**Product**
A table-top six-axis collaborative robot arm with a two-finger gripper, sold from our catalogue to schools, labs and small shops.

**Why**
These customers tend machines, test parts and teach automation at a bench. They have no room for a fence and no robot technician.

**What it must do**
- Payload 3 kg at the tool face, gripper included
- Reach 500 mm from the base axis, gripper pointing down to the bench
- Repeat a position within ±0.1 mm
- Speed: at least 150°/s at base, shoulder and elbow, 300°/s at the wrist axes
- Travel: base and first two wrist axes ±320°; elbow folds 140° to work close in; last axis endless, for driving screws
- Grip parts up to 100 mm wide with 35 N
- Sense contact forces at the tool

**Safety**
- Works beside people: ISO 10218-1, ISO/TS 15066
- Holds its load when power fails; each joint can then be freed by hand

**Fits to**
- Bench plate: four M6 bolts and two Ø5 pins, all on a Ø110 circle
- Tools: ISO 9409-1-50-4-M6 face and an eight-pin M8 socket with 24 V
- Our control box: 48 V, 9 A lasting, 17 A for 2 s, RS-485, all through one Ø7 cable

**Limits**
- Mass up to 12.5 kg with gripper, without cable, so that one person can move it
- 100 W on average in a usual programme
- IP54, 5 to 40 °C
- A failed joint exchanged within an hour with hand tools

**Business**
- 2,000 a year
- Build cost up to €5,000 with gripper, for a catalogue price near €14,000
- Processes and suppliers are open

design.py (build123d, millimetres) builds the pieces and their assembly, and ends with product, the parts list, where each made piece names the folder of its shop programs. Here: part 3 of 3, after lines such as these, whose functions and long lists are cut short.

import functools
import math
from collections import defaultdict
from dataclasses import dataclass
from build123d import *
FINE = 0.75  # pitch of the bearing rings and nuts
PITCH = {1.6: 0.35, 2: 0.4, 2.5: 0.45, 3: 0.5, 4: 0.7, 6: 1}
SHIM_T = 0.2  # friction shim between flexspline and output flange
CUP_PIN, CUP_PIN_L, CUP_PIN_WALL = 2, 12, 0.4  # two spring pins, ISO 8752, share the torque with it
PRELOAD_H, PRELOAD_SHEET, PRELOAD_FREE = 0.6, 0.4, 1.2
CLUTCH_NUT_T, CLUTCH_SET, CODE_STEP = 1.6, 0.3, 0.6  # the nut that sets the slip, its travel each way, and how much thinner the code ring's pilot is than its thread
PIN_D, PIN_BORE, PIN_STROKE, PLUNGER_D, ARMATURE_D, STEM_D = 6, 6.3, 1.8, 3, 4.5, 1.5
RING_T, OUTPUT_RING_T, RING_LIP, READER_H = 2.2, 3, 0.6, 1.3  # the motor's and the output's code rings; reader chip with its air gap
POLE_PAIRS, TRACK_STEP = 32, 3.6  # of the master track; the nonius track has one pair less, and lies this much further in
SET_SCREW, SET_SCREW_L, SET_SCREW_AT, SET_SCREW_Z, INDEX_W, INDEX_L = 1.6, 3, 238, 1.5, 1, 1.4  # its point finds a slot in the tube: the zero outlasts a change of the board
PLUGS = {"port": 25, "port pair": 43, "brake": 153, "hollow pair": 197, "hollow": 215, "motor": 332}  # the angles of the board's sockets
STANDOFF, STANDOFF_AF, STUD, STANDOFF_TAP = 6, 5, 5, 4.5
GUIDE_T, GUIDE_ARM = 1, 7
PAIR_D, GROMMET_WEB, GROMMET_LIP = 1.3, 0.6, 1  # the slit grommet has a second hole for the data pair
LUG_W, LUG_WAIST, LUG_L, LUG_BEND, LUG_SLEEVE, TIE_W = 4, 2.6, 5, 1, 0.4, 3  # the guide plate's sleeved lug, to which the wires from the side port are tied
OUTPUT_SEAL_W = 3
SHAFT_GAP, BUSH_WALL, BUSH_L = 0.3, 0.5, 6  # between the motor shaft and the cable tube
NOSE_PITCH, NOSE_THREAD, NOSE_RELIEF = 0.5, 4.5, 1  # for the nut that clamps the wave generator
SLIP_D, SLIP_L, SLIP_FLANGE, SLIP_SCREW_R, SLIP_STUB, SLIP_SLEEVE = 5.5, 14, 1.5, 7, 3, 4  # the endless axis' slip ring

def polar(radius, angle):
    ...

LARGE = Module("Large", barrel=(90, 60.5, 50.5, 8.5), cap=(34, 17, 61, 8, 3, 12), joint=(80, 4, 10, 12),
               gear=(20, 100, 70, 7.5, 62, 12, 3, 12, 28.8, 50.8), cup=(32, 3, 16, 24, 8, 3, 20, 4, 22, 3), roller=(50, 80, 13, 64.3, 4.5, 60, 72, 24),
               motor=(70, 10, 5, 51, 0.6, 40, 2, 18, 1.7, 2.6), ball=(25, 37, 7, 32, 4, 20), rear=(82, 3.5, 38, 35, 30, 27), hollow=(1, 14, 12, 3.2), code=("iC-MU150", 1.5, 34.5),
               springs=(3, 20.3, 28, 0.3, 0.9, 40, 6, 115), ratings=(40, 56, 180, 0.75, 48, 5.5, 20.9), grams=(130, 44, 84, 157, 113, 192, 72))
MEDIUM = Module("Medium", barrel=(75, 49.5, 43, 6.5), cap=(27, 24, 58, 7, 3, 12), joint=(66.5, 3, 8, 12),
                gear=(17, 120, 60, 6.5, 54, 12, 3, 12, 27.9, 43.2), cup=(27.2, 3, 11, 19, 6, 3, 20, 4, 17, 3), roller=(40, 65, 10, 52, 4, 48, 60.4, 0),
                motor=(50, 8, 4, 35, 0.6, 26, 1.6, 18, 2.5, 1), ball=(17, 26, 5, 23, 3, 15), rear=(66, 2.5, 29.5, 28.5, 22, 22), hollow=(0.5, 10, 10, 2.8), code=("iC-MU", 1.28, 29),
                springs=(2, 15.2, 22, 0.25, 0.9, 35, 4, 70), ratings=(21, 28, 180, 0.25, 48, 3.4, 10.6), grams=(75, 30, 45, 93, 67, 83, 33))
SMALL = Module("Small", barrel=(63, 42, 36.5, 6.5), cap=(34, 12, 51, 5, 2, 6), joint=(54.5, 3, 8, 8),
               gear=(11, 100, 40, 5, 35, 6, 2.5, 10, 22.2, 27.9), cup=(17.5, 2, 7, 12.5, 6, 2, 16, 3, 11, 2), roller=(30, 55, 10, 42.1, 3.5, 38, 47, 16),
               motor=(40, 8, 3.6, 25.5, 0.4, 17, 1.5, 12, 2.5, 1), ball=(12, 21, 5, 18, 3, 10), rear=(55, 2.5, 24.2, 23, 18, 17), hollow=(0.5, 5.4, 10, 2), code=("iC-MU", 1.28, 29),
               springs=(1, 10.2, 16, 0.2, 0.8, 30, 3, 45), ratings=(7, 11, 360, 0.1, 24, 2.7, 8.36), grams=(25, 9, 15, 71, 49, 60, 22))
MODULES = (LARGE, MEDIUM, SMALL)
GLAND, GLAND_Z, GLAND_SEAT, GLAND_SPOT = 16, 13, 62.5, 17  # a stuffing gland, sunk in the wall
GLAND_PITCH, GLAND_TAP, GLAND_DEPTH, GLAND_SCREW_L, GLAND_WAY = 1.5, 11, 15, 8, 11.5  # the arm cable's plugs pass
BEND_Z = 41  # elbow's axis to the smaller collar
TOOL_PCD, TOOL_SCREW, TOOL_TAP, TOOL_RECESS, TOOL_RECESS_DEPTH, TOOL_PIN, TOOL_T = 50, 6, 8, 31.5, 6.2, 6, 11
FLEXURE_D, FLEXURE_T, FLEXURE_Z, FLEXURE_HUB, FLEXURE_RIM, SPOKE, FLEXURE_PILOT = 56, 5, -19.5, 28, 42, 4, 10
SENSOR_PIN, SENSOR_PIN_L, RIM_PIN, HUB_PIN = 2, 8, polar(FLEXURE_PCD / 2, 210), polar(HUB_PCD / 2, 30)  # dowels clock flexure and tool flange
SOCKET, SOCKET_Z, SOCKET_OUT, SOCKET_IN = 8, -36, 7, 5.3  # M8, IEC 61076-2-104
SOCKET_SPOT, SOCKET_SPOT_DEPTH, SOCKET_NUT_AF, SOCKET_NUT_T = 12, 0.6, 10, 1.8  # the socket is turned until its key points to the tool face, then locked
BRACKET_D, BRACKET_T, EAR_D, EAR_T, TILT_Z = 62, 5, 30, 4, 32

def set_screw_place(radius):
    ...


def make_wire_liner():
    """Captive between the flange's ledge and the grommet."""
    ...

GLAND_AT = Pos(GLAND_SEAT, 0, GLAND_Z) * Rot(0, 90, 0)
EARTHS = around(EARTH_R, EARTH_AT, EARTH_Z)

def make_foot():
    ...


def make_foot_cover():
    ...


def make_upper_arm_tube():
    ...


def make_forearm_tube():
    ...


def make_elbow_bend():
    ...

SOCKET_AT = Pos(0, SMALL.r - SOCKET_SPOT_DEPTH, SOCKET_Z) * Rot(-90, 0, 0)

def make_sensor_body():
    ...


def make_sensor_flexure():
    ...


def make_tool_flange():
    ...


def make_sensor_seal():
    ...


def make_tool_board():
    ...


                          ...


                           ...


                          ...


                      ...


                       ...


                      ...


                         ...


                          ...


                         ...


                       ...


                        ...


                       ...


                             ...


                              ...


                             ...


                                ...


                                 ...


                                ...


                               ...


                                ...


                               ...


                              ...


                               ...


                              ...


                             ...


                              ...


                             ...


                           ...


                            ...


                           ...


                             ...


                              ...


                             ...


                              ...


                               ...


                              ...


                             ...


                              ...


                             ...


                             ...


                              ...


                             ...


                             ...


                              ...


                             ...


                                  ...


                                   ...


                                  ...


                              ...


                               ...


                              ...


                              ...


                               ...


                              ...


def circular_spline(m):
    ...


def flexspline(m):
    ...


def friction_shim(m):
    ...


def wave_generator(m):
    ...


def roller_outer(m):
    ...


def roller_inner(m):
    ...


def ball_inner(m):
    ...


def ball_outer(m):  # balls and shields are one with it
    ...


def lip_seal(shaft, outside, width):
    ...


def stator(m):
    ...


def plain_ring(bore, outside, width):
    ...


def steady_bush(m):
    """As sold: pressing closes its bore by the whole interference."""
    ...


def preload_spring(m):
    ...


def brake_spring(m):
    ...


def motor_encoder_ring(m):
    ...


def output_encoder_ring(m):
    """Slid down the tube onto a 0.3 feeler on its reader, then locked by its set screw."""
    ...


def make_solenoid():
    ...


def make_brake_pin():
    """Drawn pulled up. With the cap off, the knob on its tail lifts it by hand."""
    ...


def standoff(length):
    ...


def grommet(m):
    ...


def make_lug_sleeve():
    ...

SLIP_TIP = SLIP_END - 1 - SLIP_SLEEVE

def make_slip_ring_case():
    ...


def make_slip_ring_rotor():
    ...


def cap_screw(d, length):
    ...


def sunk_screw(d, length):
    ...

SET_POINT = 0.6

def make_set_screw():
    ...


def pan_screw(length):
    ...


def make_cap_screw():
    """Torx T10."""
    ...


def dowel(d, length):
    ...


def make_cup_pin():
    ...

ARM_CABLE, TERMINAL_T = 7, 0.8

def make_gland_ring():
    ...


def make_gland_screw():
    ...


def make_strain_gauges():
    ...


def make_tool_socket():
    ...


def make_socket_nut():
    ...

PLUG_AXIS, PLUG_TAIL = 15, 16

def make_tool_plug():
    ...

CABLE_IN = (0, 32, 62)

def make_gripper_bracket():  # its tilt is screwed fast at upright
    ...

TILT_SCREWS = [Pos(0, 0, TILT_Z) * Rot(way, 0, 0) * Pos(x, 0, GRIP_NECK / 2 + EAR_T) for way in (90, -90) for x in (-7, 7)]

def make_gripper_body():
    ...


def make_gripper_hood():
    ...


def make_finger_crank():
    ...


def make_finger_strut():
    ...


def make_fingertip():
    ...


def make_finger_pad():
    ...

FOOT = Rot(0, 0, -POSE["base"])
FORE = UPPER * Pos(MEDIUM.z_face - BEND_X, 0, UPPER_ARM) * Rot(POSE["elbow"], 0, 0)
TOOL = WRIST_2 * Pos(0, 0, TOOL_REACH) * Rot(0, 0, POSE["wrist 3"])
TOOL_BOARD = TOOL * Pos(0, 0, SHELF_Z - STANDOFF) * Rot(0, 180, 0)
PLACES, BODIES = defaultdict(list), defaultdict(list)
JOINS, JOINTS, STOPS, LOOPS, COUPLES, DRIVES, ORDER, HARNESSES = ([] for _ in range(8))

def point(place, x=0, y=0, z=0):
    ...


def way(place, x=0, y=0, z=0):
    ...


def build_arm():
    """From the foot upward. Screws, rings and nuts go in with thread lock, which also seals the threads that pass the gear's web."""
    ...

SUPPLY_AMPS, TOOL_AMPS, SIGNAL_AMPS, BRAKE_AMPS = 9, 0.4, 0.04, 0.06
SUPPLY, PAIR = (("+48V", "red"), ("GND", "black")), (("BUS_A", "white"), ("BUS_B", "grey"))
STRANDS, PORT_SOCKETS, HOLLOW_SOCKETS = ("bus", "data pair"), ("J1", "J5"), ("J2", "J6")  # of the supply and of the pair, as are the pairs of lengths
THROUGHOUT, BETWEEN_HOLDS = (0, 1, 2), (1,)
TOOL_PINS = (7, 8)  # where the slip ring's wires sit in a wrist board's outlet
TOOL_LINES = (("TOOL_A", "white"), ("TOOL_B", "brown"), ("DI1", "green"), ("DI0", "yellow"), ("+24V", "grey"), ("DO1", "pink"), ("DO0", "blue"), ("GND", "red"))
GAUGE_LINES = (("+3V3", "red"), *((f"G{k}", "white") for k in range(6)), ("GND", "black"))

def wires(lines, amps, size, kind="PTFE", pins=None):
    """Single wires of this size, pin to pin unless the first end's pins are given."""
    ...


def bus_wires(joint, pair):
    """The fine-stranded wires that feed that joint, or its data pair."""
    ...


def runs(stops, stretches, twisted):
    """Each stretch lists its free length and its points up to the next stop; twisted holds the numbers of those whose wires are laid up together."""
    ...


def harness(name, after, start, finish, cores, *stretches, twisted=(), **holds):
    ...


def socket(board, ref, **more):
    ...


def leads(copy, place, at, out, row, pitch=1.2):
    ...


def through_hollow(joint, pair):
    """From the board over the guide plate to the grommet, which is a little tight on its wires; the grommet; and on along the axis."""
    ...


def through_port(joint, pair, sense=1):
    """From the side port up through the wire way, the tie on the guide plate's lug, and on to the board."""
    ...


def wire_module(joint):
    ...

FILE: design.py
def wire_foot(base):
    """The arm cable: inside its screen lie the supply's cores, the earth, and the data pair in a foil of its own. Its housings go on at the bench, once the gland's screw and ring are threaded on."""
    jacket = {"by": "strip", "at": point(FOOT, LARGE.spigot / 2 - 4, 0, GLAND_Z), "along": way(FOOT, x=-1)}
    (arch, eye, tube), (pair_arch, pair_eye, pair_tube) = through_hollow(base, False), through_hollow(base, True)
    cable = harness("Arm cable", "@base module", socket(base["board"], "J2", fitted_in_place=True), jacket, bus_wires(base, False), arch, [240, *tube, point(FOOT, 0, -1, GLAND_Z + 15)], twisted=BETWEEN_HOLDS, grommet=eye)
    cable["holds"] |= {"pair grommet": pair_eye, "gland": {"by": "Gland ring-1", "at": point(FOOT * GLAND_AT, z=-(GLAND_DEPTH + GLAND_SCREW_L) / 2), "along": way(FOOT, x=1), "after": "Gland ring-1"}}
    cable["ends"] |= {"pair": socket(base["board"], "J6", fitted_in_place=True), "box": {"by": "open", "at": point(FOOT, 180, -60, ARM_CABLE / 2 + 0.3), "out": way(FOOT, *polar(1, 140))}}
    for name, spot in zip(("earth", "screen"), EARTHS):
        cable["ends"][name] = {"on": "Foot-1", "by": "ring M3", "at": point(FOOT * spot), "out": way(FOOT * spot, x=-1), "row": way(FOOT, z=-1)}
    cable["runs"] += runs(["pair", "pair grommet", "b"], [pair_arch, [242, *pair_tube, point(FOOT, -2, 2, GLAND_Z + 15)]], THROUGHOUT)
    cable["runs"] += [["b", 15, "gland", 149, "box"], ["b", 62, "earth"], ["b", 26, "screen"]]
    rest = [*((net, f"pair.{pin}", size, amps) for pin, (net, _, _, size, amps) in enumerate(bus_wires(base, True), 1)),
            ("PE", "earth.1", "1 mm2 PTFE green-yellow", 0), ("SCREEN", "screen.1", "0.5 mm2 PTFE green", 0)]
    for net, end, size, amps in rest:
        cable["wires"].append([net, end, f"b.{len(cable['wires']) + 1}", size, amps])
    cores = [[net, str(pin), str(pin), f"{size.split()[-1]} {size.split(' PTFE')[0]}", amps] for pin, (net, _, _, size, amps) in enumerate(cable["wires"], 1)]
    cable["cables"] = [{"kind": f"{len(cores)}x0.25 screened cable grey, with a foiled twisted pair and a drain wire", "d": ARM_CABLE, "from": "box", "to": "b", "cores": cores}]


def wire_arm(joints):
    base, shoulder, elbow, wrist_1, wrist_2, wrist_3 = joints
    for joint in joints:
        wire_module(joint)
    wire_foot(base)

    ring = wrist_3["home"] * Pos(0, 0, SMALL.z_guide + GUIDE_T)
    above = lambda radius, angle, z: point(TOOL_BOARD, *polar(radius, angle), z)
    for pair, strand in enumerate(STRANDS):
        port, hollow, aside, lay = PORT_SOCKETS[pair], HOLLOW_SOCKETS[pair], 4 * pair - 1, THROUGHOUT if pair else ()
        bend = [point(FORE, 10, aside, 7), point(FORE, 0, aside, BEND_Z), point(wrist_1["home"], SMALL.port + 1, aside, 5)]
        for name, joint, other, lengths, between in (("Shoulder", shoulder, base, (163, 163), []), ("Forearm", elbow, wrist_1, (350, 350), bend),
                                                     ("Wrist 1", wrist_1, wrist_2, (135, 135), []), ("Wrist 2", wrist_2, wrist_3, (135, 135), [])):
            (arch, eye, tube), (rise, tie, tail), fed = through_hollow(joint, pair), through_port(other, pair), max(joint, other, key=joints.index)
            joined = f"@{fed['axis']} module"
            harness(f"{name} {strand}", joint["bench"], socket(joint["board"], hollow, fitted_in_place=joint["m"] is SMALL and not pair), socket(other["board"], port, after=joined),
                    bus_wires(fed, pair), arch, [lengths[pair], *tube, *between, *rise], tail, twisted=lay or BETWEEN_HOLDS * (joint is elbow), grommet=eye, tie=tie | {"after": joined})
        (fall, first, head), (rise, second, tail) = through_port(shoulder, pair, -1), through_port(elbow, pair)
        mouths = [point(shoulder["home"], LARGE.port + 5, aside, 5), point(elbow["home"], MEDIUM.port + 5, aside, 5)]
        harness(f"Upper arm {strand}", "@elbow module", socket(shoulder["board"], port), socket(elbow["board"], port), bus_wires(elbow, pair),
                head, [240, *fall, *mouths, *rise], tail, twisted=lay or BETWEEN_HOLDS, first=first, second=second)

        outlet = ring * Rot(0, 0, PLUGS["hollow"]) * Pos(0, 0.85 - 1.7 * pair)
        fused = wires(PAIR, SIGNAL_AMPS, "AWG28") if pair else wires((("+48V_TOOL>+48V", "red"), SUPPLY[1]), TOOL_AMPS, "AWG28", pins=TOOL_PINS)
        harness(f"Slip ring {strand}", "@slip ring", socket(wrist_3["board"], hollow), leads("Slip ring case-1", outlet, (0, 0, SLIP_FLANGE), (0, 0, 1), (1, 0, 0), 0.8),
                fused, through_hollow(wrist_3, pair)[0], twisted=lay)
        harness(f"Tool {strand}", "@wrist 3 module", leads("Slip ring rotor-1", outlet, (0, 0, SLIP_TIP), (0, 0, -1), (1, 0, 0), 0.8),
                socket("Tool board-1", "J4" if pair else "J1", fitted_in_place=not pair), wires(PAIR if pair else SUPPLY, TOOL_AMPS, "AWG28"),
                [125 - 5 * pair, point(wrist_3["home"], z=SMALL.z_roller), *[above(9, angle + 60 * pair, 16 + 2 * pair - k * 0.6) for k, angle in enumerate((0, 70, 140, 200))]], twisted=lay)
    harness("Tool socket", "Tool socket-1", leads("Tool socket-1", TOOL * SOCKET_AT, (0, 0, -SOCKET_IN), (0, 0, -1), (1, 0, 0), 0.8), socket("Tool board-1", "J2", fitted_in_place=True), wires(TOOL_LINES, 0.6, "AWG30"),
            [36, above(12, 110, 9), above(9, 170, 12)])
    harness("Gauges", "Tool socket-1", leads("Strain gauges-1", TOOL, (0, FLEXURE_HUB / 2 + 1, FLEXURE_Z - 0.3), (0, 0, -1), (0, 1, 0), 0.65), socket("Tool board-1", "J3", fitted_in_place=True), wires(GAUGE_LINES, SIGNAL_AMPS, "AWG32"),
            [46, above(7, 90, -5), above(0, 0, 1), above(2, 0, 8), above(8, -12, 11)])
    inlet = TOOL * Pos(CABLE_IN) * Rot(20, 0, 0)
    HARNESSES.append({"name": "Gripper cable", "after": "Tool plug-1", "runs": [["plug", 90, "gripper"]],
                      "ends": {"plug": {"on": "Tool socket-1", "drawn": "Tool plug-1", "by": "M8 8", "at": point(TOOL * SOCKET_AT, 0, -PLUG_TAIL, PLUG_AXIS), "out": way(TOOL, y=1), "exit": way(TOOL, z=1)},
                               "gripper": {"on": "Gripper body-1", "by": "lead", "at": point(inlet), "out": way(inlet, z=-1)}},
                      "cables": [{"kind": "8x0.14 cable", "d": 4.9, "from": "plug", "to": "gripper",
                                  "cores": [[net, str(pin), str(pin), colour, 0.6 if net in ("+24V", "GND") else 0.04] for pin, (net, colour) in enumerate(TOOL_LINES, 1)]}]})


# ---- Parts list

GREY, BLUE, BRIGHT = "#6f7072 paint", "#93c4de plastic", "aluminium"
GRIPPER = "electric two-finger gripper 24 V 0.6 A, stroke 110, 40 N, with motor, lead screw and encoder"

def parts_list():
    made = lambda name, material, finish, **more: {name: {"folder": name.lower().replace(" ", "_"), "material": material, "finish": finish, **more}}
    bought = lambda name, what, material, finish, grams, **more: {name: {"bought": what, "material": material, "finish": finish, "grams": grams, **more}}
    steel = lambda bore, outside, width: round(math.pi / 4 * (outside ** 2 - bore ** 2) * width * 0.00785, 2)
    thread = lambda male, d, pitch, start, end: {"male": male, "d": d, "pitch": pitch, "from": [0, 0, start], "to": [0, 0, end]}
    rows = [made(name, "aluminium 6061-T6", BRIGHT) for name in ("Foot", "Upper arm tube", "Forearm tube", "Sensor body", "Tool flange")]
    rows += [made("Foot cover", "aluminium 5052-H32", BRIGHT), made("Elbow bend", "aluminium A380", GREY), made("Sensor flexure", "aluminium 7075-T6", BRIGHT), made("Tool board", "FR4", "green"),
             made("Sensor seal", "foam", "black rubber"), made("Wire liner", "PTFE", "white plastic")]
    for m in MODULES:
        n, (spline_g, cup_g, cam_g, outer_g, inner_g, stator_g, rotor_g) = m.name, m.grams
        gear = f"strain wave reducer, cup component set {m.size}, {m.ratio} to 1, wave generator bored {m.nose}"
        roller = f"crossed roller bearing {m.hub} x {m.roller_d} x {m.roller_w}, split outer ring, {m.kn} kN"
        motor = f"frameless torque motor {m.motor_d} x {m.stack}, bore {m.rotor_bore}, {m.motor_nm} N m, {m.volts} V"
        tracks = f"absolute, nonius tracks of {POLE_PAIRS} and {POLE_PAIRS - 1} pole pairs, poles {m.pole}"
        ball = {12: "BEARING 6801", 17: "BEARING 6803", 25: "BEARING 6805"}[m.journal]
        rows += [made(f"{n} housing", "aluminium A380", GREY, threads=[thread(False, m.thread, FINE, -m.front, m.z_roller - 0.2)]),
                 made(f"{n} cap", "PP", BLUE), made(f"{n} gasket", "foam", "black rubber"), made(f"{n} band", "rubber NBR", "black rubber"),
                 made(f"{n} slide ring", "PTFE", "white plastic", flexible=True),
                 made(f"{n} output flange", "aluminium 7075-T6", BRIGHT, threads=[thread(True, m.hub, FINE, m.z_hub, m.z_nut - 1)]),
                 made(f"{n} bearing ring", "steel C45", "blackened steel", threads=[thread(True, m.thread, FINE, m.ring_t, 0)]),
                 made(f"{n} bearing nut", "steel C45", "blackened steel", threads=[thread(False, m.hub, FINE, 0, m.nut_t)]),
                 made(f"{n} motor shaft", "steel C45", "blackened steel", threads=[thread(True, m.nose, NOSE_PITCH, m.z_gear - NOSE_THREAD, m.z_gear - NOSE_RELIEF), thread(True, m.nose, NOSE_PITCH, m.z_pilot, m.z_spring)]),
                 made(f"{n} clutch nut", "free-cutting steel 11SMnPb30", "blackened steel", threads=[thread(False, m.nose, NOSE_PITCH, 0, CLUTCH_NUT_T)]),
                 made(f"{n} seal nut", "free-cutting steel 11SMnPb30", "blackened steel", threads=[thread(False, m.nose, NOSE_PITCH, 0, NOSE_THREAD + 0.5)]),
                 made(f"{n} clamp ring", "steel C45", "blackened steel"), made(f"{n} friction washer", "phosphor bronze", "bronze"),
                 made(f"{n} cable tube", "stainless steel 304", "stainless steel"),
                 made(f"{n} rear plate", "aluminium 6061-T6", BRIGHT), made(f"{n} brake star", "steel C45", "blackened steel"),
                 made(f"{n} guide plate", "stainless steel 304", "stainless steel"), made(f"{n} drive board", "FR4", "green"),
                 bought(f"{n} circular spline", gear, "cast iron", "grey steel", spline_g), bought(f"{n} flexspline", gear, "alloy steel", "bright steel", cup_g),
                 bought(f"{n} wave generator", gear, "bearing steel", "bright steel", cam_g),
                 bought(f"{n} main bearing outer ring", roller, "bearing steel", "ground steel", outer_g), bought(f"{n} main bearing inner ring", roller, "bearing steel", "ground steel", inner_g),
                 bought(f"{n} motor stator", motor, "laminated silicon steel, potted copper", "copper", stator_g), bought(f"{n} motor rotor", motor, "steel ring with neodymium magnets", "nickel", rotor_g),
                 {f"{n} motor bearing inner ring": {"bought": ball}, f"{n} motor bearing outer ring": {"bought": ball}},
                 bought(f"{n} shaft seal", f"rotary shaft seal {m.journal} x {m.seal_d} x {m.seal_w}, nbr", "rubber", "black rubber", 1),
                 bought(f"{n} output seal", f"rotary shaft seal {m.neck} x {m.ring_bore} x {OUTPUT_SEAL_W}, nbr", "rubber", "black rubber", 3),
                 bought(f"{n} preload spring", f"wave spring washer {m.ball_d - 3} x {m.ball_d - 0.6} x {PRELOAD_SHEET}, free height {PRELOAD_FREE}, {m.preload_n} N",
                        "spring steel", "steel", steel(m.ball_d - 3, m.ball_d - 0.6, PRELOAD_SHEET), flexible=True),
                 bought(f"{n} brake spring", f"wave spring washer {m.nose} x {m.spring_d} x {m.spring_t}, for {m.nose} mm shaft, {m.spring_n} N",
                        "spring steel", "steel", steel(m.spring_bore, m.spring_d, m.spring_t), flexible=True),
                 bought(f"{n} friction shim", f"diamond-coated friction shim {m.boss} x {SHIM_T} for a size {m.size} flexspline", "steel", "nickel", steel(m.tube, m.boss, SHIM_T)),
                 bought(f"{n} inner seal", f"rotary shaft seal {m.tube} x {m.inner_seal_d} x {m.inner_seal_w}, springless, nbr", "rubber", "black rubber", 0.5),
                 bought(f"{n} steady bush", f"thin-wall polymer plain bush {m.tube} x {m.tube + 2 * BUSH_WALL:g} x {BUSH_L}, bore C9 once pressed in", "PEEK with PTFE", "dark grey", 0.2),
                 bought(f"Grommet {m.grommet}", f"slit rubber grommet, hole {m.guide_hole}, bores {m.grommet} and {PAIR_D}, sheet {GUIDE_T}", "rubber", "black rubber", 0.4),
                 bought(f"{n} motor encoder ring", f"magnetic code ring {m.nose - CODE_STEP} x {m.encoder_d} x {RING_T}, {tracks}", "steel with bonded ferrite", "dark grey", round(0.8 * steel(m.nose, m.encoder_d, RING_T))),
                 bought(f"{n} output encoder ring", f"magnetic code ring {m.tube} x {m.encoder_d} x {OUTPUT_RING_T}, {tracks}", "steel with bonded ferrite", "dark grey", round(0.8 * steel(m.tube, m.encoder_d, OUTPUT_RING_T)),
                        threads=[{"male": False, "d": SET_SCREW, "pitch": PITCH[SET_SCREW], "from": point(set_screw_place(m.encoder_d / 2)), "to": point(set_screw_place(m.tube / 2))}]),
                 bought(f"Standoff {m.cap_post}", f"male-female hexagon standoff M3 x {m.cap_post} + {STUD}, {STANDOFF_AF} across flats", "brass", "nickel", round(0.3 + 0.15 * m.cap_post, 1),
                        threads=[thread(True, 3, PITCH[3], 0, -STUD), thread(False, 3, PITCH[3], m.cap_post, m.cap_post - STANDOFF_TAP)]),
                 bought(f"Joint screw M{m.screw}", f"countersunk Torx screw DIN 965 M{m.screw} x {m.screw_l}, class 10.9, thread lock", "steel", "zinc steel", round(m.screw ** 3 / 60, 1),
                        threads=[thread(True, m.screw, PITCH[m.screw], -m.screw / 2, -m.screw_l)])]
    solenoid = f"tubular pull solenoid 48 V, 0.6 W holding, 10 W to pull in, 0.8 N at stroke {PIN_STROKE}, with return spring 0.12 N and manual knob"
    slip = "capsule slip ring 5.5 x 14 with flange, 4 circuits, 1.5 A"
    port = "M8 panel socket, 8 pins, positionable, with sealing lock nut and leads"
    tilt = [{"male": False, "d": 4, "pitch": PITCH[4], "from": point(spot, z=-EAR_T), "to": point(spot, z=-12)} for spot in TILT_SCREWS]
    rows += [bought("Brake solenoid", solenoid, "steel, copper", "zinc steel", 7), bought("Brake pin", solenoid, "hardened steel", "steel", 2.5),
             bought("Slip ring case", slip, "stainless steel", "black plastic", 2), bought("Slip ring rotor", slip, "brass", "brass", 0.5),
             bought("Slip ring sleeve", f"silicone sleeve 2.8 x 6.2 x {SLIP_SLEEVE}", "silicone", "black rubber", 0.1),
             bought("Lug sleeve", f"silicone cable sleeve, wall {LUG_SLEEVE}, {LUG_L} long", "silicone", "black rubber", 0.03),
             bought("Cup pin", f"slotted spring pin ISO 8752 {CUP_PIN} x {CUP_PIN_L}, heavy duty, 2.82 kN", "spring steel", "oiled spring steel", 0.18, flexible=True),
             bought("Cap screw", "Torx pan head screw ISO 14583 M3 x 6, A2", "stainless steel", "steel", 0.65, threads=[thread(True, 3, PITCH[3], 0, -6)]),
             bought("Set screw", f"cone point set screw ISO 4027 M{SET_SCREW} x {SET_SCREW_L}, thread lock", "steel", "blackened steel", 0.03, threads=[thread(True, SET_SCREW, PITCH[SET_SCREW], 0, SET_POINT - SET_SCREW_L)]),
             bought("Gland ring", f"sealing ring for an M{GLAND} cable gland, cables 5 to 8, nbr", "rubber", "black rubber", 0.5),
             bought("Gland screw", f"slotted pressure screw for a cable gland, M{GLAND} x {GLAND_PITCH}", "PA6", "black plastic", 0.6, threads=[thread(True, GLAND, GLAND_PITCH, 0, -GLAND_SCREW_L)]),
             bought("Strain gauges", "silicon strain gauges, gauge factor 140, six matched half bridges on a foil with leads", "polyimide", "#c87828 plastic", 0.3),
             bought("Tool socket", port, "brass", "nickel", 4.5, threads=[thread(True, SOCKET, 0.5, SOCKET_NUT_T, -SOCKET_IN), thread(True, SOCKET, 1, SOCKET_OUT, SOCKET_NUT_T)]),
             bought("Socket lock nut", port, "brass", "nickel", 0.5, threads=[thread(False, SOCKET, 0.5, 0, SOCKET_NUT_T)]),
             bought("Tool plug", "M8 angled plug, 8 pins, moulded on the gripper's cable", "TPU", "black plastic", 6, threads=[thread(False, SOCKET, 1, 2, SOCKET_OUT)]),
             bought("Gripper bracket", "tilting gripper bracket for ISO 9409-1-50-4-M6", "aluminium", "#8a8a88 paint", 65),
             bought("Gripper body", GRIPPER, "aluminium", "#dfe2e4 paint", 545, threads=tilt), bought("Gripper hood", GRIPPER, "ABS", "black plastic", 15),
             bought("Finger crank", GRIPPER, "aluminium", BRIGHT, 28), bought("Finger strut", GRIPPER, "aluminium", BRIGHT, 20),
             bought("Fingertip", GRIPPER, "aluminium", BRIGHT, 20), bought("Finger pad", GRIPPER, "rubber", "black rubber", 4)]
    standard = {"Plate screw": "ISO4762 M2.5x8", "Solenoid screw": "ISO4762 M2x6", "Bracket screw": "ISO4762 M6x12", "Pan screw": "ISO7045 M3x6", "Tool dowel": "ISO2338 6x10",
                "Short pan screw": "ISO7045 M3x5", "Sensor dowel": f"ISO2338 {SENSOR_PIN}x{SENSOR_PIN_L}",
                **{f"Screw {size}": f"ISO4762 {size}" for size in ("M2x3", "M2x16", "M2.5x10", "M3x10", "M3x12", "M3x20")}}
    return {name: entry for row in rows for name, entry in row.items()} | {name: {"bought": what} for name, what in standard.items()}


def copies(piece, shape):
    return [place * shape for place in PLACES[piece]]


if __name__ == "__main__":
    build_arm()
    assembly = Compound(children=[
        *copies("Foot", make_foot()),  # Foot
        *copies("Foot cover", make_foot_cover()),  # Foot cover
        *copies("Upper arm tube", make_upper_arm_tube()),  # Upper arm tube
        *copies("Elbow bend", make_elbow_bend()),  # Elbow bend
        *copies("Forearm tube", make_forearm_tube()),  # Forearm tube
        *copies("Sensor body", make_sensor_body()),  # Sensor body
        *copies("Sensor flexure", make_sensor_flexure()),  # Sensor flexure
        *copies("Tool flange", make_tool_flange()),  # Tool flange
        *copies("Tool board", make_tool_board()),  # Tool board
        *copies("Large housing", make_large_housing()),  # Large housing
        *copies("Large cap", make_large_cap()),  # Large cap
        *copies("Large gasket", make_large_gasket()),  # Large gasket
        *copies("Large band", make_large_band()),  # Large band
        *copies("Large slide ring", make_large_slide_ring()),  # Large slide ring
        *copies("Large output flange", make_large_output_flange()),  # Large output flange
        *copies("Large bearing ring", make_large_bearing_ring()),  # Large bearing ring
        *copies("Large bearing nut", make_large_bearing_nut()),  # Large bearing nut
        *copies("Large clamp ring", make_large_clamp_ring()),  # Large clamp ring
        *copies("Large seal nut", make_large_seal_nut()),  # Large seal nut
        *copies("Large friction washer", make_large_friction_washer()),  # Large friction washer
        *copies("Large motor shaft", make_large_motor_shaft()),  # Large motor shaft
        *copies("Large cable tube", make_large_cable_tube()),  # Large cable tube
        *copies("Large rear plate", make_large_rear_plate()),  # Large rear plate
        *copies("Large brake star", make_large_brake_star()),  # Large brake star
        *copies("Large guide plate", make_large_guide_plate()),  # Large guide plate
        *copies("Large drive board", make_large_drive_board()),  # Large drive board
        *copies("Large circular spline", circular_spline(LARGE)),  # Large circular spline
        *copies("Large flexspline", flexspline(LARGE)),  # Large flexspline
        *copies("Large friction shim", friction_shim(LARGE)),  # Large friction shim
        *copies("Large wave generator", wave_generator(LARGE)),  # Large wave generator
        *copies("Large main bearing outer ring", roller_outer(LARGE)),  # Large main bearing outer ring
        *copies("Large main bearing inner ring", roller_inner(LARGE)),  # Large main bearing inner ring
        *copies("Large motor stator", stator(LARGE)),  # Large motor stator
        *copies("Large motor rotor", plain_ring(LARGE.rotor_bore, LARGE.stator_bore - 2 * LARGE.air, LARGE.stack)),  # Large motor rotor
        *copies("Large motor bearing inner ring", ball_inner(LARGE)),  # Large motor bearing inner ring
        *copies("Large motor bearing outer ring", ball_outer(LARGE)),  # Large motor bearing outer ring
        *copies("Large shaft seal", lip_seal(LARGE.journal, LARGE.seal_d, LARGE.seal_w)),  # Large shaft seal
        *copies("Large output seal", lip_seal(LARGE.neck, LARGE.ring_bore, OUTPUT_SEAL_W)),  # Large output seal
        *copies("Large preload spring", preload_spring(LARGE)),  # Large preload spring
        *copies("Large brake spring", brake_spring(LARGE)),  # Large brake spring
        *copies("Large inner seal", lip_seal(LARGE.tube, LARGE.inner_seal_d, LARGE.inner_seal_w)),  # Large inner seal
        *copies("Large steady bush", steady_bush(LARGE)),  # Large steady bush
        *copies("Large clutch nut", make_large_clutch_nut()),  # Large clutch nut
        *copies("Large motor encoder ring", motor_encoder_ring(LARGE)),  # Large motor encoder ring
        *copies("Large output encoder ring", output_encoder_ring(LARGE)),  # Large output encoder ring
        *copies("Medium housing", make_medium_housing()),  # Medium housing
        *copies("Medium cap", make_medium_cap()),  # Medium cap
        *copies("Medium gasket", make_medium_gasket()),  # Medium gasket
        *copies("Medium band", make_medium_band()),  # Medium band
        *copies("Medium slide ring", make_medium_slide_ring()),  # Medium slide ring
        *copies("Medium output flange", make_medium_output_flange()),  # Medium output flange
        *copies("Medium bearing ring", make_medium_bearing_ring()),  # Medium bearing ring
        *copies("Medium bearing nut", make_medium_bearing_nut()),  # Medium bearing nut
        *copies("Medium clamp ring", make_medium_clamp_ring()),  # Medium clamp ring
        *copies("Medium seal nut", make_medium_seal_nut()),  # Medium seal nut
        *copies("Medium friction washer", make_medium_friction_washer()),  # Medium friction washer
        *copies("Medium motor shaft", make_medium_motor_shaft()),  # Medium motor shaft
        *copies("Medium cable tube", make_medium_cable_tube()),  # Medium cable tube
        *copies("Medium rear plate", make_medium_rear_plate()),  # Medium rear plate
        *copies("Medium brake star", make_medium_brake_star()),  # Medium brake star
        *copies("Medium guide plate", make_medium_guide_plate()),  # Medium guide plate
        *copies("Medium drive board", make_medium_drive_board()),  # Medium drive board
        *copies("Medium circular spline", circular_spline(MEDIUM)),  # Medium circular spline
        *copies("Medium flexspline", flexspline(MEDIUM)),  # Medium flexspline
        *copies("Medium friction shim", friction_shim(MEDIUM)),  # Medium friction shim
        *copies("Medium wave generator", wave_generator(MEDIUM)),  # Medium wave generator
        *copies("Medium main bearing outer ring", roller_outer(MEDIUM)),  # Medium main bearing outer ring
        *copies("Medium main bearing inner ring", roller_inner(MEDIUM)),  # Medium main bearing inner ring
        *copies("Medium motor stator", stator(MEDIUM)),  # Medium motor stator
        *copies("Medium motor rotor", plain_ring(MEDIUM.rotor_bore, MEDIUM.stator_bore - 2 * MEDIUM.air, MEDIUM.stack)),  # Medium motor rotor
        *copies("Medium motor bearing inner ring", ball_inner(MEDIUM)),  # Medium motor bearing inner ring
        *copies("Medium motor bearing outer ring", ball_outer(MEDIUM)),  # Medium motor bearing outer ring
        *copies("Medium shaft seal", lip_seal(MEDIUM.journal, MEDIUM.seal_d, MEDIUM.seal_w)),  # Medium shaft seal
        *copies("Medium output seal", lip_seal(MEDIUM.neck, MEDIUM.ring_bore, OUTPUT_SEAL_W)),  # Medium output seal
        *copies("Medium preload spring", preload_spring(MEDIUM)),  # Medium preload spring
        *copies("Medium brake spring", brake_spring(MEDIUM)),  # Medium brake spring
        *copies("Medium inner seal", lip_seal(MEDIUM.tube, MEDIUM.inner_seal_d, MEDIUM.inner_seal_w)),  # Medium inner seal
        *copies("Medium steady bush", steady_bush(MEDIUM)),  # Medium steady bush
        *copies("Medium clutch nut", make_medium_clutch_nut()),  # Medium clutch nut
        *copies("Medium motor encoder ring", motor_encoder_ring(MEDIUM)),  # Medium motor encoder ring
        *copies("Medium output encoder ring", output_encoder_ring(MEDIUM)),  # Medium output encoder ring
        *copies("Small housing", make_small_housing()),  # Small housing
        *copies("Small cap", make_small_cap()),  # Small cap
        *copies("Small gasket", make_small_gasket()),  # Small gasket
        *copies("Small band", make_small_band()),  # Small band
        *copies("Small slide ring", make_small_slide_ring()),  # Small slide ring
        *copies("Small output flange", make_small_output_flange()),  # Small output flange
        *copies("Small bearing ring", make_small_bearing_ring()),  # Small bearing ring
        *copies("Small bearing nut", make_small_bearing_nut()),  # Small bearing nut
        *copies("Small clamp ring", make_small_clamp_ring()),  # Small clamp ring
        *copies("Small seal nut", make_small_seal_nut()),  # Small seal nut
        *copies("Small friction washer", make_small_friction_washer()),  # Small friction washer
        *copies("Small motor shaft", make_small_motor_shaft()),  # Small motor shaft
        *copies("Small cable tube", make_small_cable_tube()),  # Small cable tube
        *copies("Small rear plate", make_small_rear_plate()),  # Small rear plate
        *copies("Small brake star", make_small_brake_star()),  # Small brake star
        *copies("Small guide plate", make_small_guide_plate()),  # Small guide plate
        *copies("Small drive board", make_small_drive_board()),  # Small drive board
        *copies("Small circular spline", circular_spline(SMALL)),  # Small circular spline
        *copies("Small flexspline", flexspline(SMALL)),  # Small flexspline
        *copies("Small friction shim", friction_shim(SMALL)),  # Small friction shim
        *copies("Small wave generator", wave_generator(SMALL)),  # Small wave generator
        *copies("Small main bearing outer ring", roller_outer(SMALL)),  # Small main bearing outer ring
        *copies("Small main bearing inner ring", roller_inner(SMALL)),  # Small main bearing inner ring
        *copies("Small motor stator", stator(SMALL)),  # Small motor stator
        *copies("Small motor rotor", plain_ring(SMALL.rotor_bore, SMALL.stator_bore - 2 * SMALL.air, SMALL.stack)),  # Small motor rotor
        *copies("Small motor bearing inner ring", ball_inner(SMALL)),  # Small motor bearing inner ring
        *copies("Small motor bearing outer ring", ball_outer(SMALL)),  # Small motor bearing outer ring
        *copies("Small shaft seal", lip_seal(SMALL.journal, SMALL.seal_d, SMALL.seal_w)),  # Small shaft seal
        *copies("Small output seal", lip_seal(SMALL.neck, SMALL.ring_bore, OUTPUT_SEAL_W)),  # Small output seal
        *copies("Small preload spring", preload_spring(SMALL)),  # Small preload spring
        *copies("Small brake spring", brake_spring(SMALL)),  # Small brake spring
        *copies("Small inner seal", lip_seal(SMALL.tube, SMALL.inner_seal_d, SMALL.inner_seal_w)),  # Small inner seal
        *copies("Small steady bush", steady_bush(SMALL)),  # Small steady bush
        *copies("Small clutch nut", make_small_clutch_nut()),  # Small clutch nut
        *copies("Small motor encoder ring", motor_encoder_ring(SMALL)),  # Small motor encoder ring
        *copies("Small output encoder ring", output_encoder_ring(SMALL)),  # Small output encoder ring
        *copies("Brake solenoid", make_solenoid()),  # Brake solenoid
        *copies("Brake pin", make_brake_pin()),  # Brake pin
        *copies("Grommet 3.2", grommet(LARGE)),  # Grommet 3.2
        *copies("Grommet 2.8", grommet(MEDIUM)),  # Grommet 2.8
        *copies("Grommet 2", grommet(SMALL)),  # Grommet 2
        *copies("Wire liner", make_wire_liner()),  # Wire liner
        *copies("Lug sleeve", make_lug_sleeve()),  # Lug sleeve
        *copies("Cup pin", make_cup_pin()),  # Cup pin
        *copies("Slip ring case", make_slip_ring_case()),  # Slip ring case
        *copies("Slip ring rotor", make_slip_ring_rotor()),  # Slip ring rotor
        *copies("Slip ring sleeve", plain_ring(2.8, 6.2, SLIP_SLEEVE)),  # Slip ring sleeve
        *copies("Standoff 6", standoff(6)),  # Standoff 6
        *copies("Standoff 12", standoff(12)),  # Standoff 12
        *copies("Joint screw M3", sunk_screw(3, 8)),  # Joint screw M3
        *copies("Joint screw M4", sunk_screw(4, 10)),  # Joint screw M4
        *copies("Screw M2x3", cap_screw(2, 3)),  # Screw M2x3
        *copies("Screw M2x16", cap_screw(2, 16)),  # Screw M2x16
        *copies("Screw M2.5x10", cap_screw(2.5, 10)),  # Screw M2.5x10
        *copies("Screw M3x10", cap_screw(3, 10)),  # Screw M3x10
        *copies("Screw M3x12", cap_screw(3, 12)),  # Screw M3x12
        *copies("Screw M3x20", cap_screw(3, 20)),  # Screw M3x20
        *copies("Plate screw", cap_screw(2.5, 8)),  # Plate screw
        *copies("Solenoid screw", cap_screw(2, 6)),  # Solenoid screw
        *copies("Bracket screw", cap_screw(6, 12)),  # Bracket screw
        *copies("Cap screw", make_cap_screw()),  # Cap screw
        *copies("Pan screw", pan_screw(6)),  # Pan screw
        *copies("Short pan screw", pan_screw(5)),  # Short pan screw
        *copies("Set screw", make_set_screw()),  # Set screw
        *copies("Tool dowel", dowel(TOOL_PIN, 10)),  # Tool dowel
        *copies("Sensor dowel", dowel(SENSOR_PIN, SENSOR_PIN_L)),  # Sensor dowel
        *copies("Gland ring", make_gland_ring()),  # Gland ring
        *copies("Gland screw", make_gland_screw()),  # Gland screw
        *copies("Sensor seal", make_sensor_seal()),  # Sensor seal
        *copies("Strain gauges", make_strain_gauges()),  # Strain gauges
        *copies("Tool socket", make_tool_socket()),  # Tool socket
        *copies("Socket lock nut", make_socket_nut()),  # Socket lock nut
        *copies("Tool plug", make_tool_plug()),  # Tool plug
        *copies("Gripper bracket", make_gripper_bracket()),  # Gripper bracket
        *copies("Gripper body", make_gripper_body()),  # Gripper body
        *copies("Gripper hood", make_gripper_hood()),  # Gripper hood
        *copies("Finger crank", make_finger_crank()),  # Finger crank
        *copies("Finger strut", make_finger_strut()),  # Finger strut
        *copies("Fingertip", make_fingertip()),  # Fingertip
        *copies("Finger pad", make_finger_pad()),  # Finger pad
    ])

    product = {
        "name": "Six-axis collaborative robot arm, 3 kg, with a two-finger gripper",
        "yearly": 2000,
        "pieces": parts_list(),
        "bodies": BODIES,
        "joins": JOINS,
        "joints": JOINTS,
        "stops": STOPS,
        "loops": LOOPS,
        "couples": COUPLES,
        "drives": DRIVES,
        "harnesses": HARNESSES,
        "order": ORDER,
        # 3 kg hold for a centre of mass up to 100 mm from the flange; further out the wrists' 7 N m are the limit: 1.6 kg between the pads of the level gripper
        "tools": [{"on": "Tool flange-1", "at": point(TOOL), "payload_kg": 3}],
        "stands": False,
        "mounted": ["Foot-1"],  # by four M6 bolts and two pins that belong to the bench
        "spec": {"grams": 11080, "volts": 48, "watts": 100, "ip": 54, "mates": [["Tool flange-1", "PCD 50"], ["Foot-1", "PCD 110"]]},
        "show": [{"move": {"base": -50, "shoulder": 5, "elbow": 70, "wrist 1": 82.5, "wrist 2": 26, "wrist 3": 12, "grip": 50}, "seconds": 1.5},
                 {"move": {"shoulder": 15, "elbow": 72, "wrist 1": 70.5}, "seconds": 0.6},
                 {"move": {"grip": 12}, "seconds": 0.6},
                 {"move": {"base": 20, "shoulder": -15, "elbow": 75, "wrist 1": 70, "wrist 2": 70, "wrist 3": 100}, "seconds": 1},
                 {"move": {"base": 80, "shoulder": 15, "elbow": 72, "wrist 1": 70.5, "wrist 2": 26, "wrist 3": 192}, "seconds": 1},
                 {"move": {"grip": 50}, "seconds": 0.6},
                 {"move": {"base": 0, "shoulder": 0, "elbow": 0, "wrist 1": 0, "wrist 2": 0, "wrist 3": 0, "grip": 0}, "seconds": 1.5}],
    }
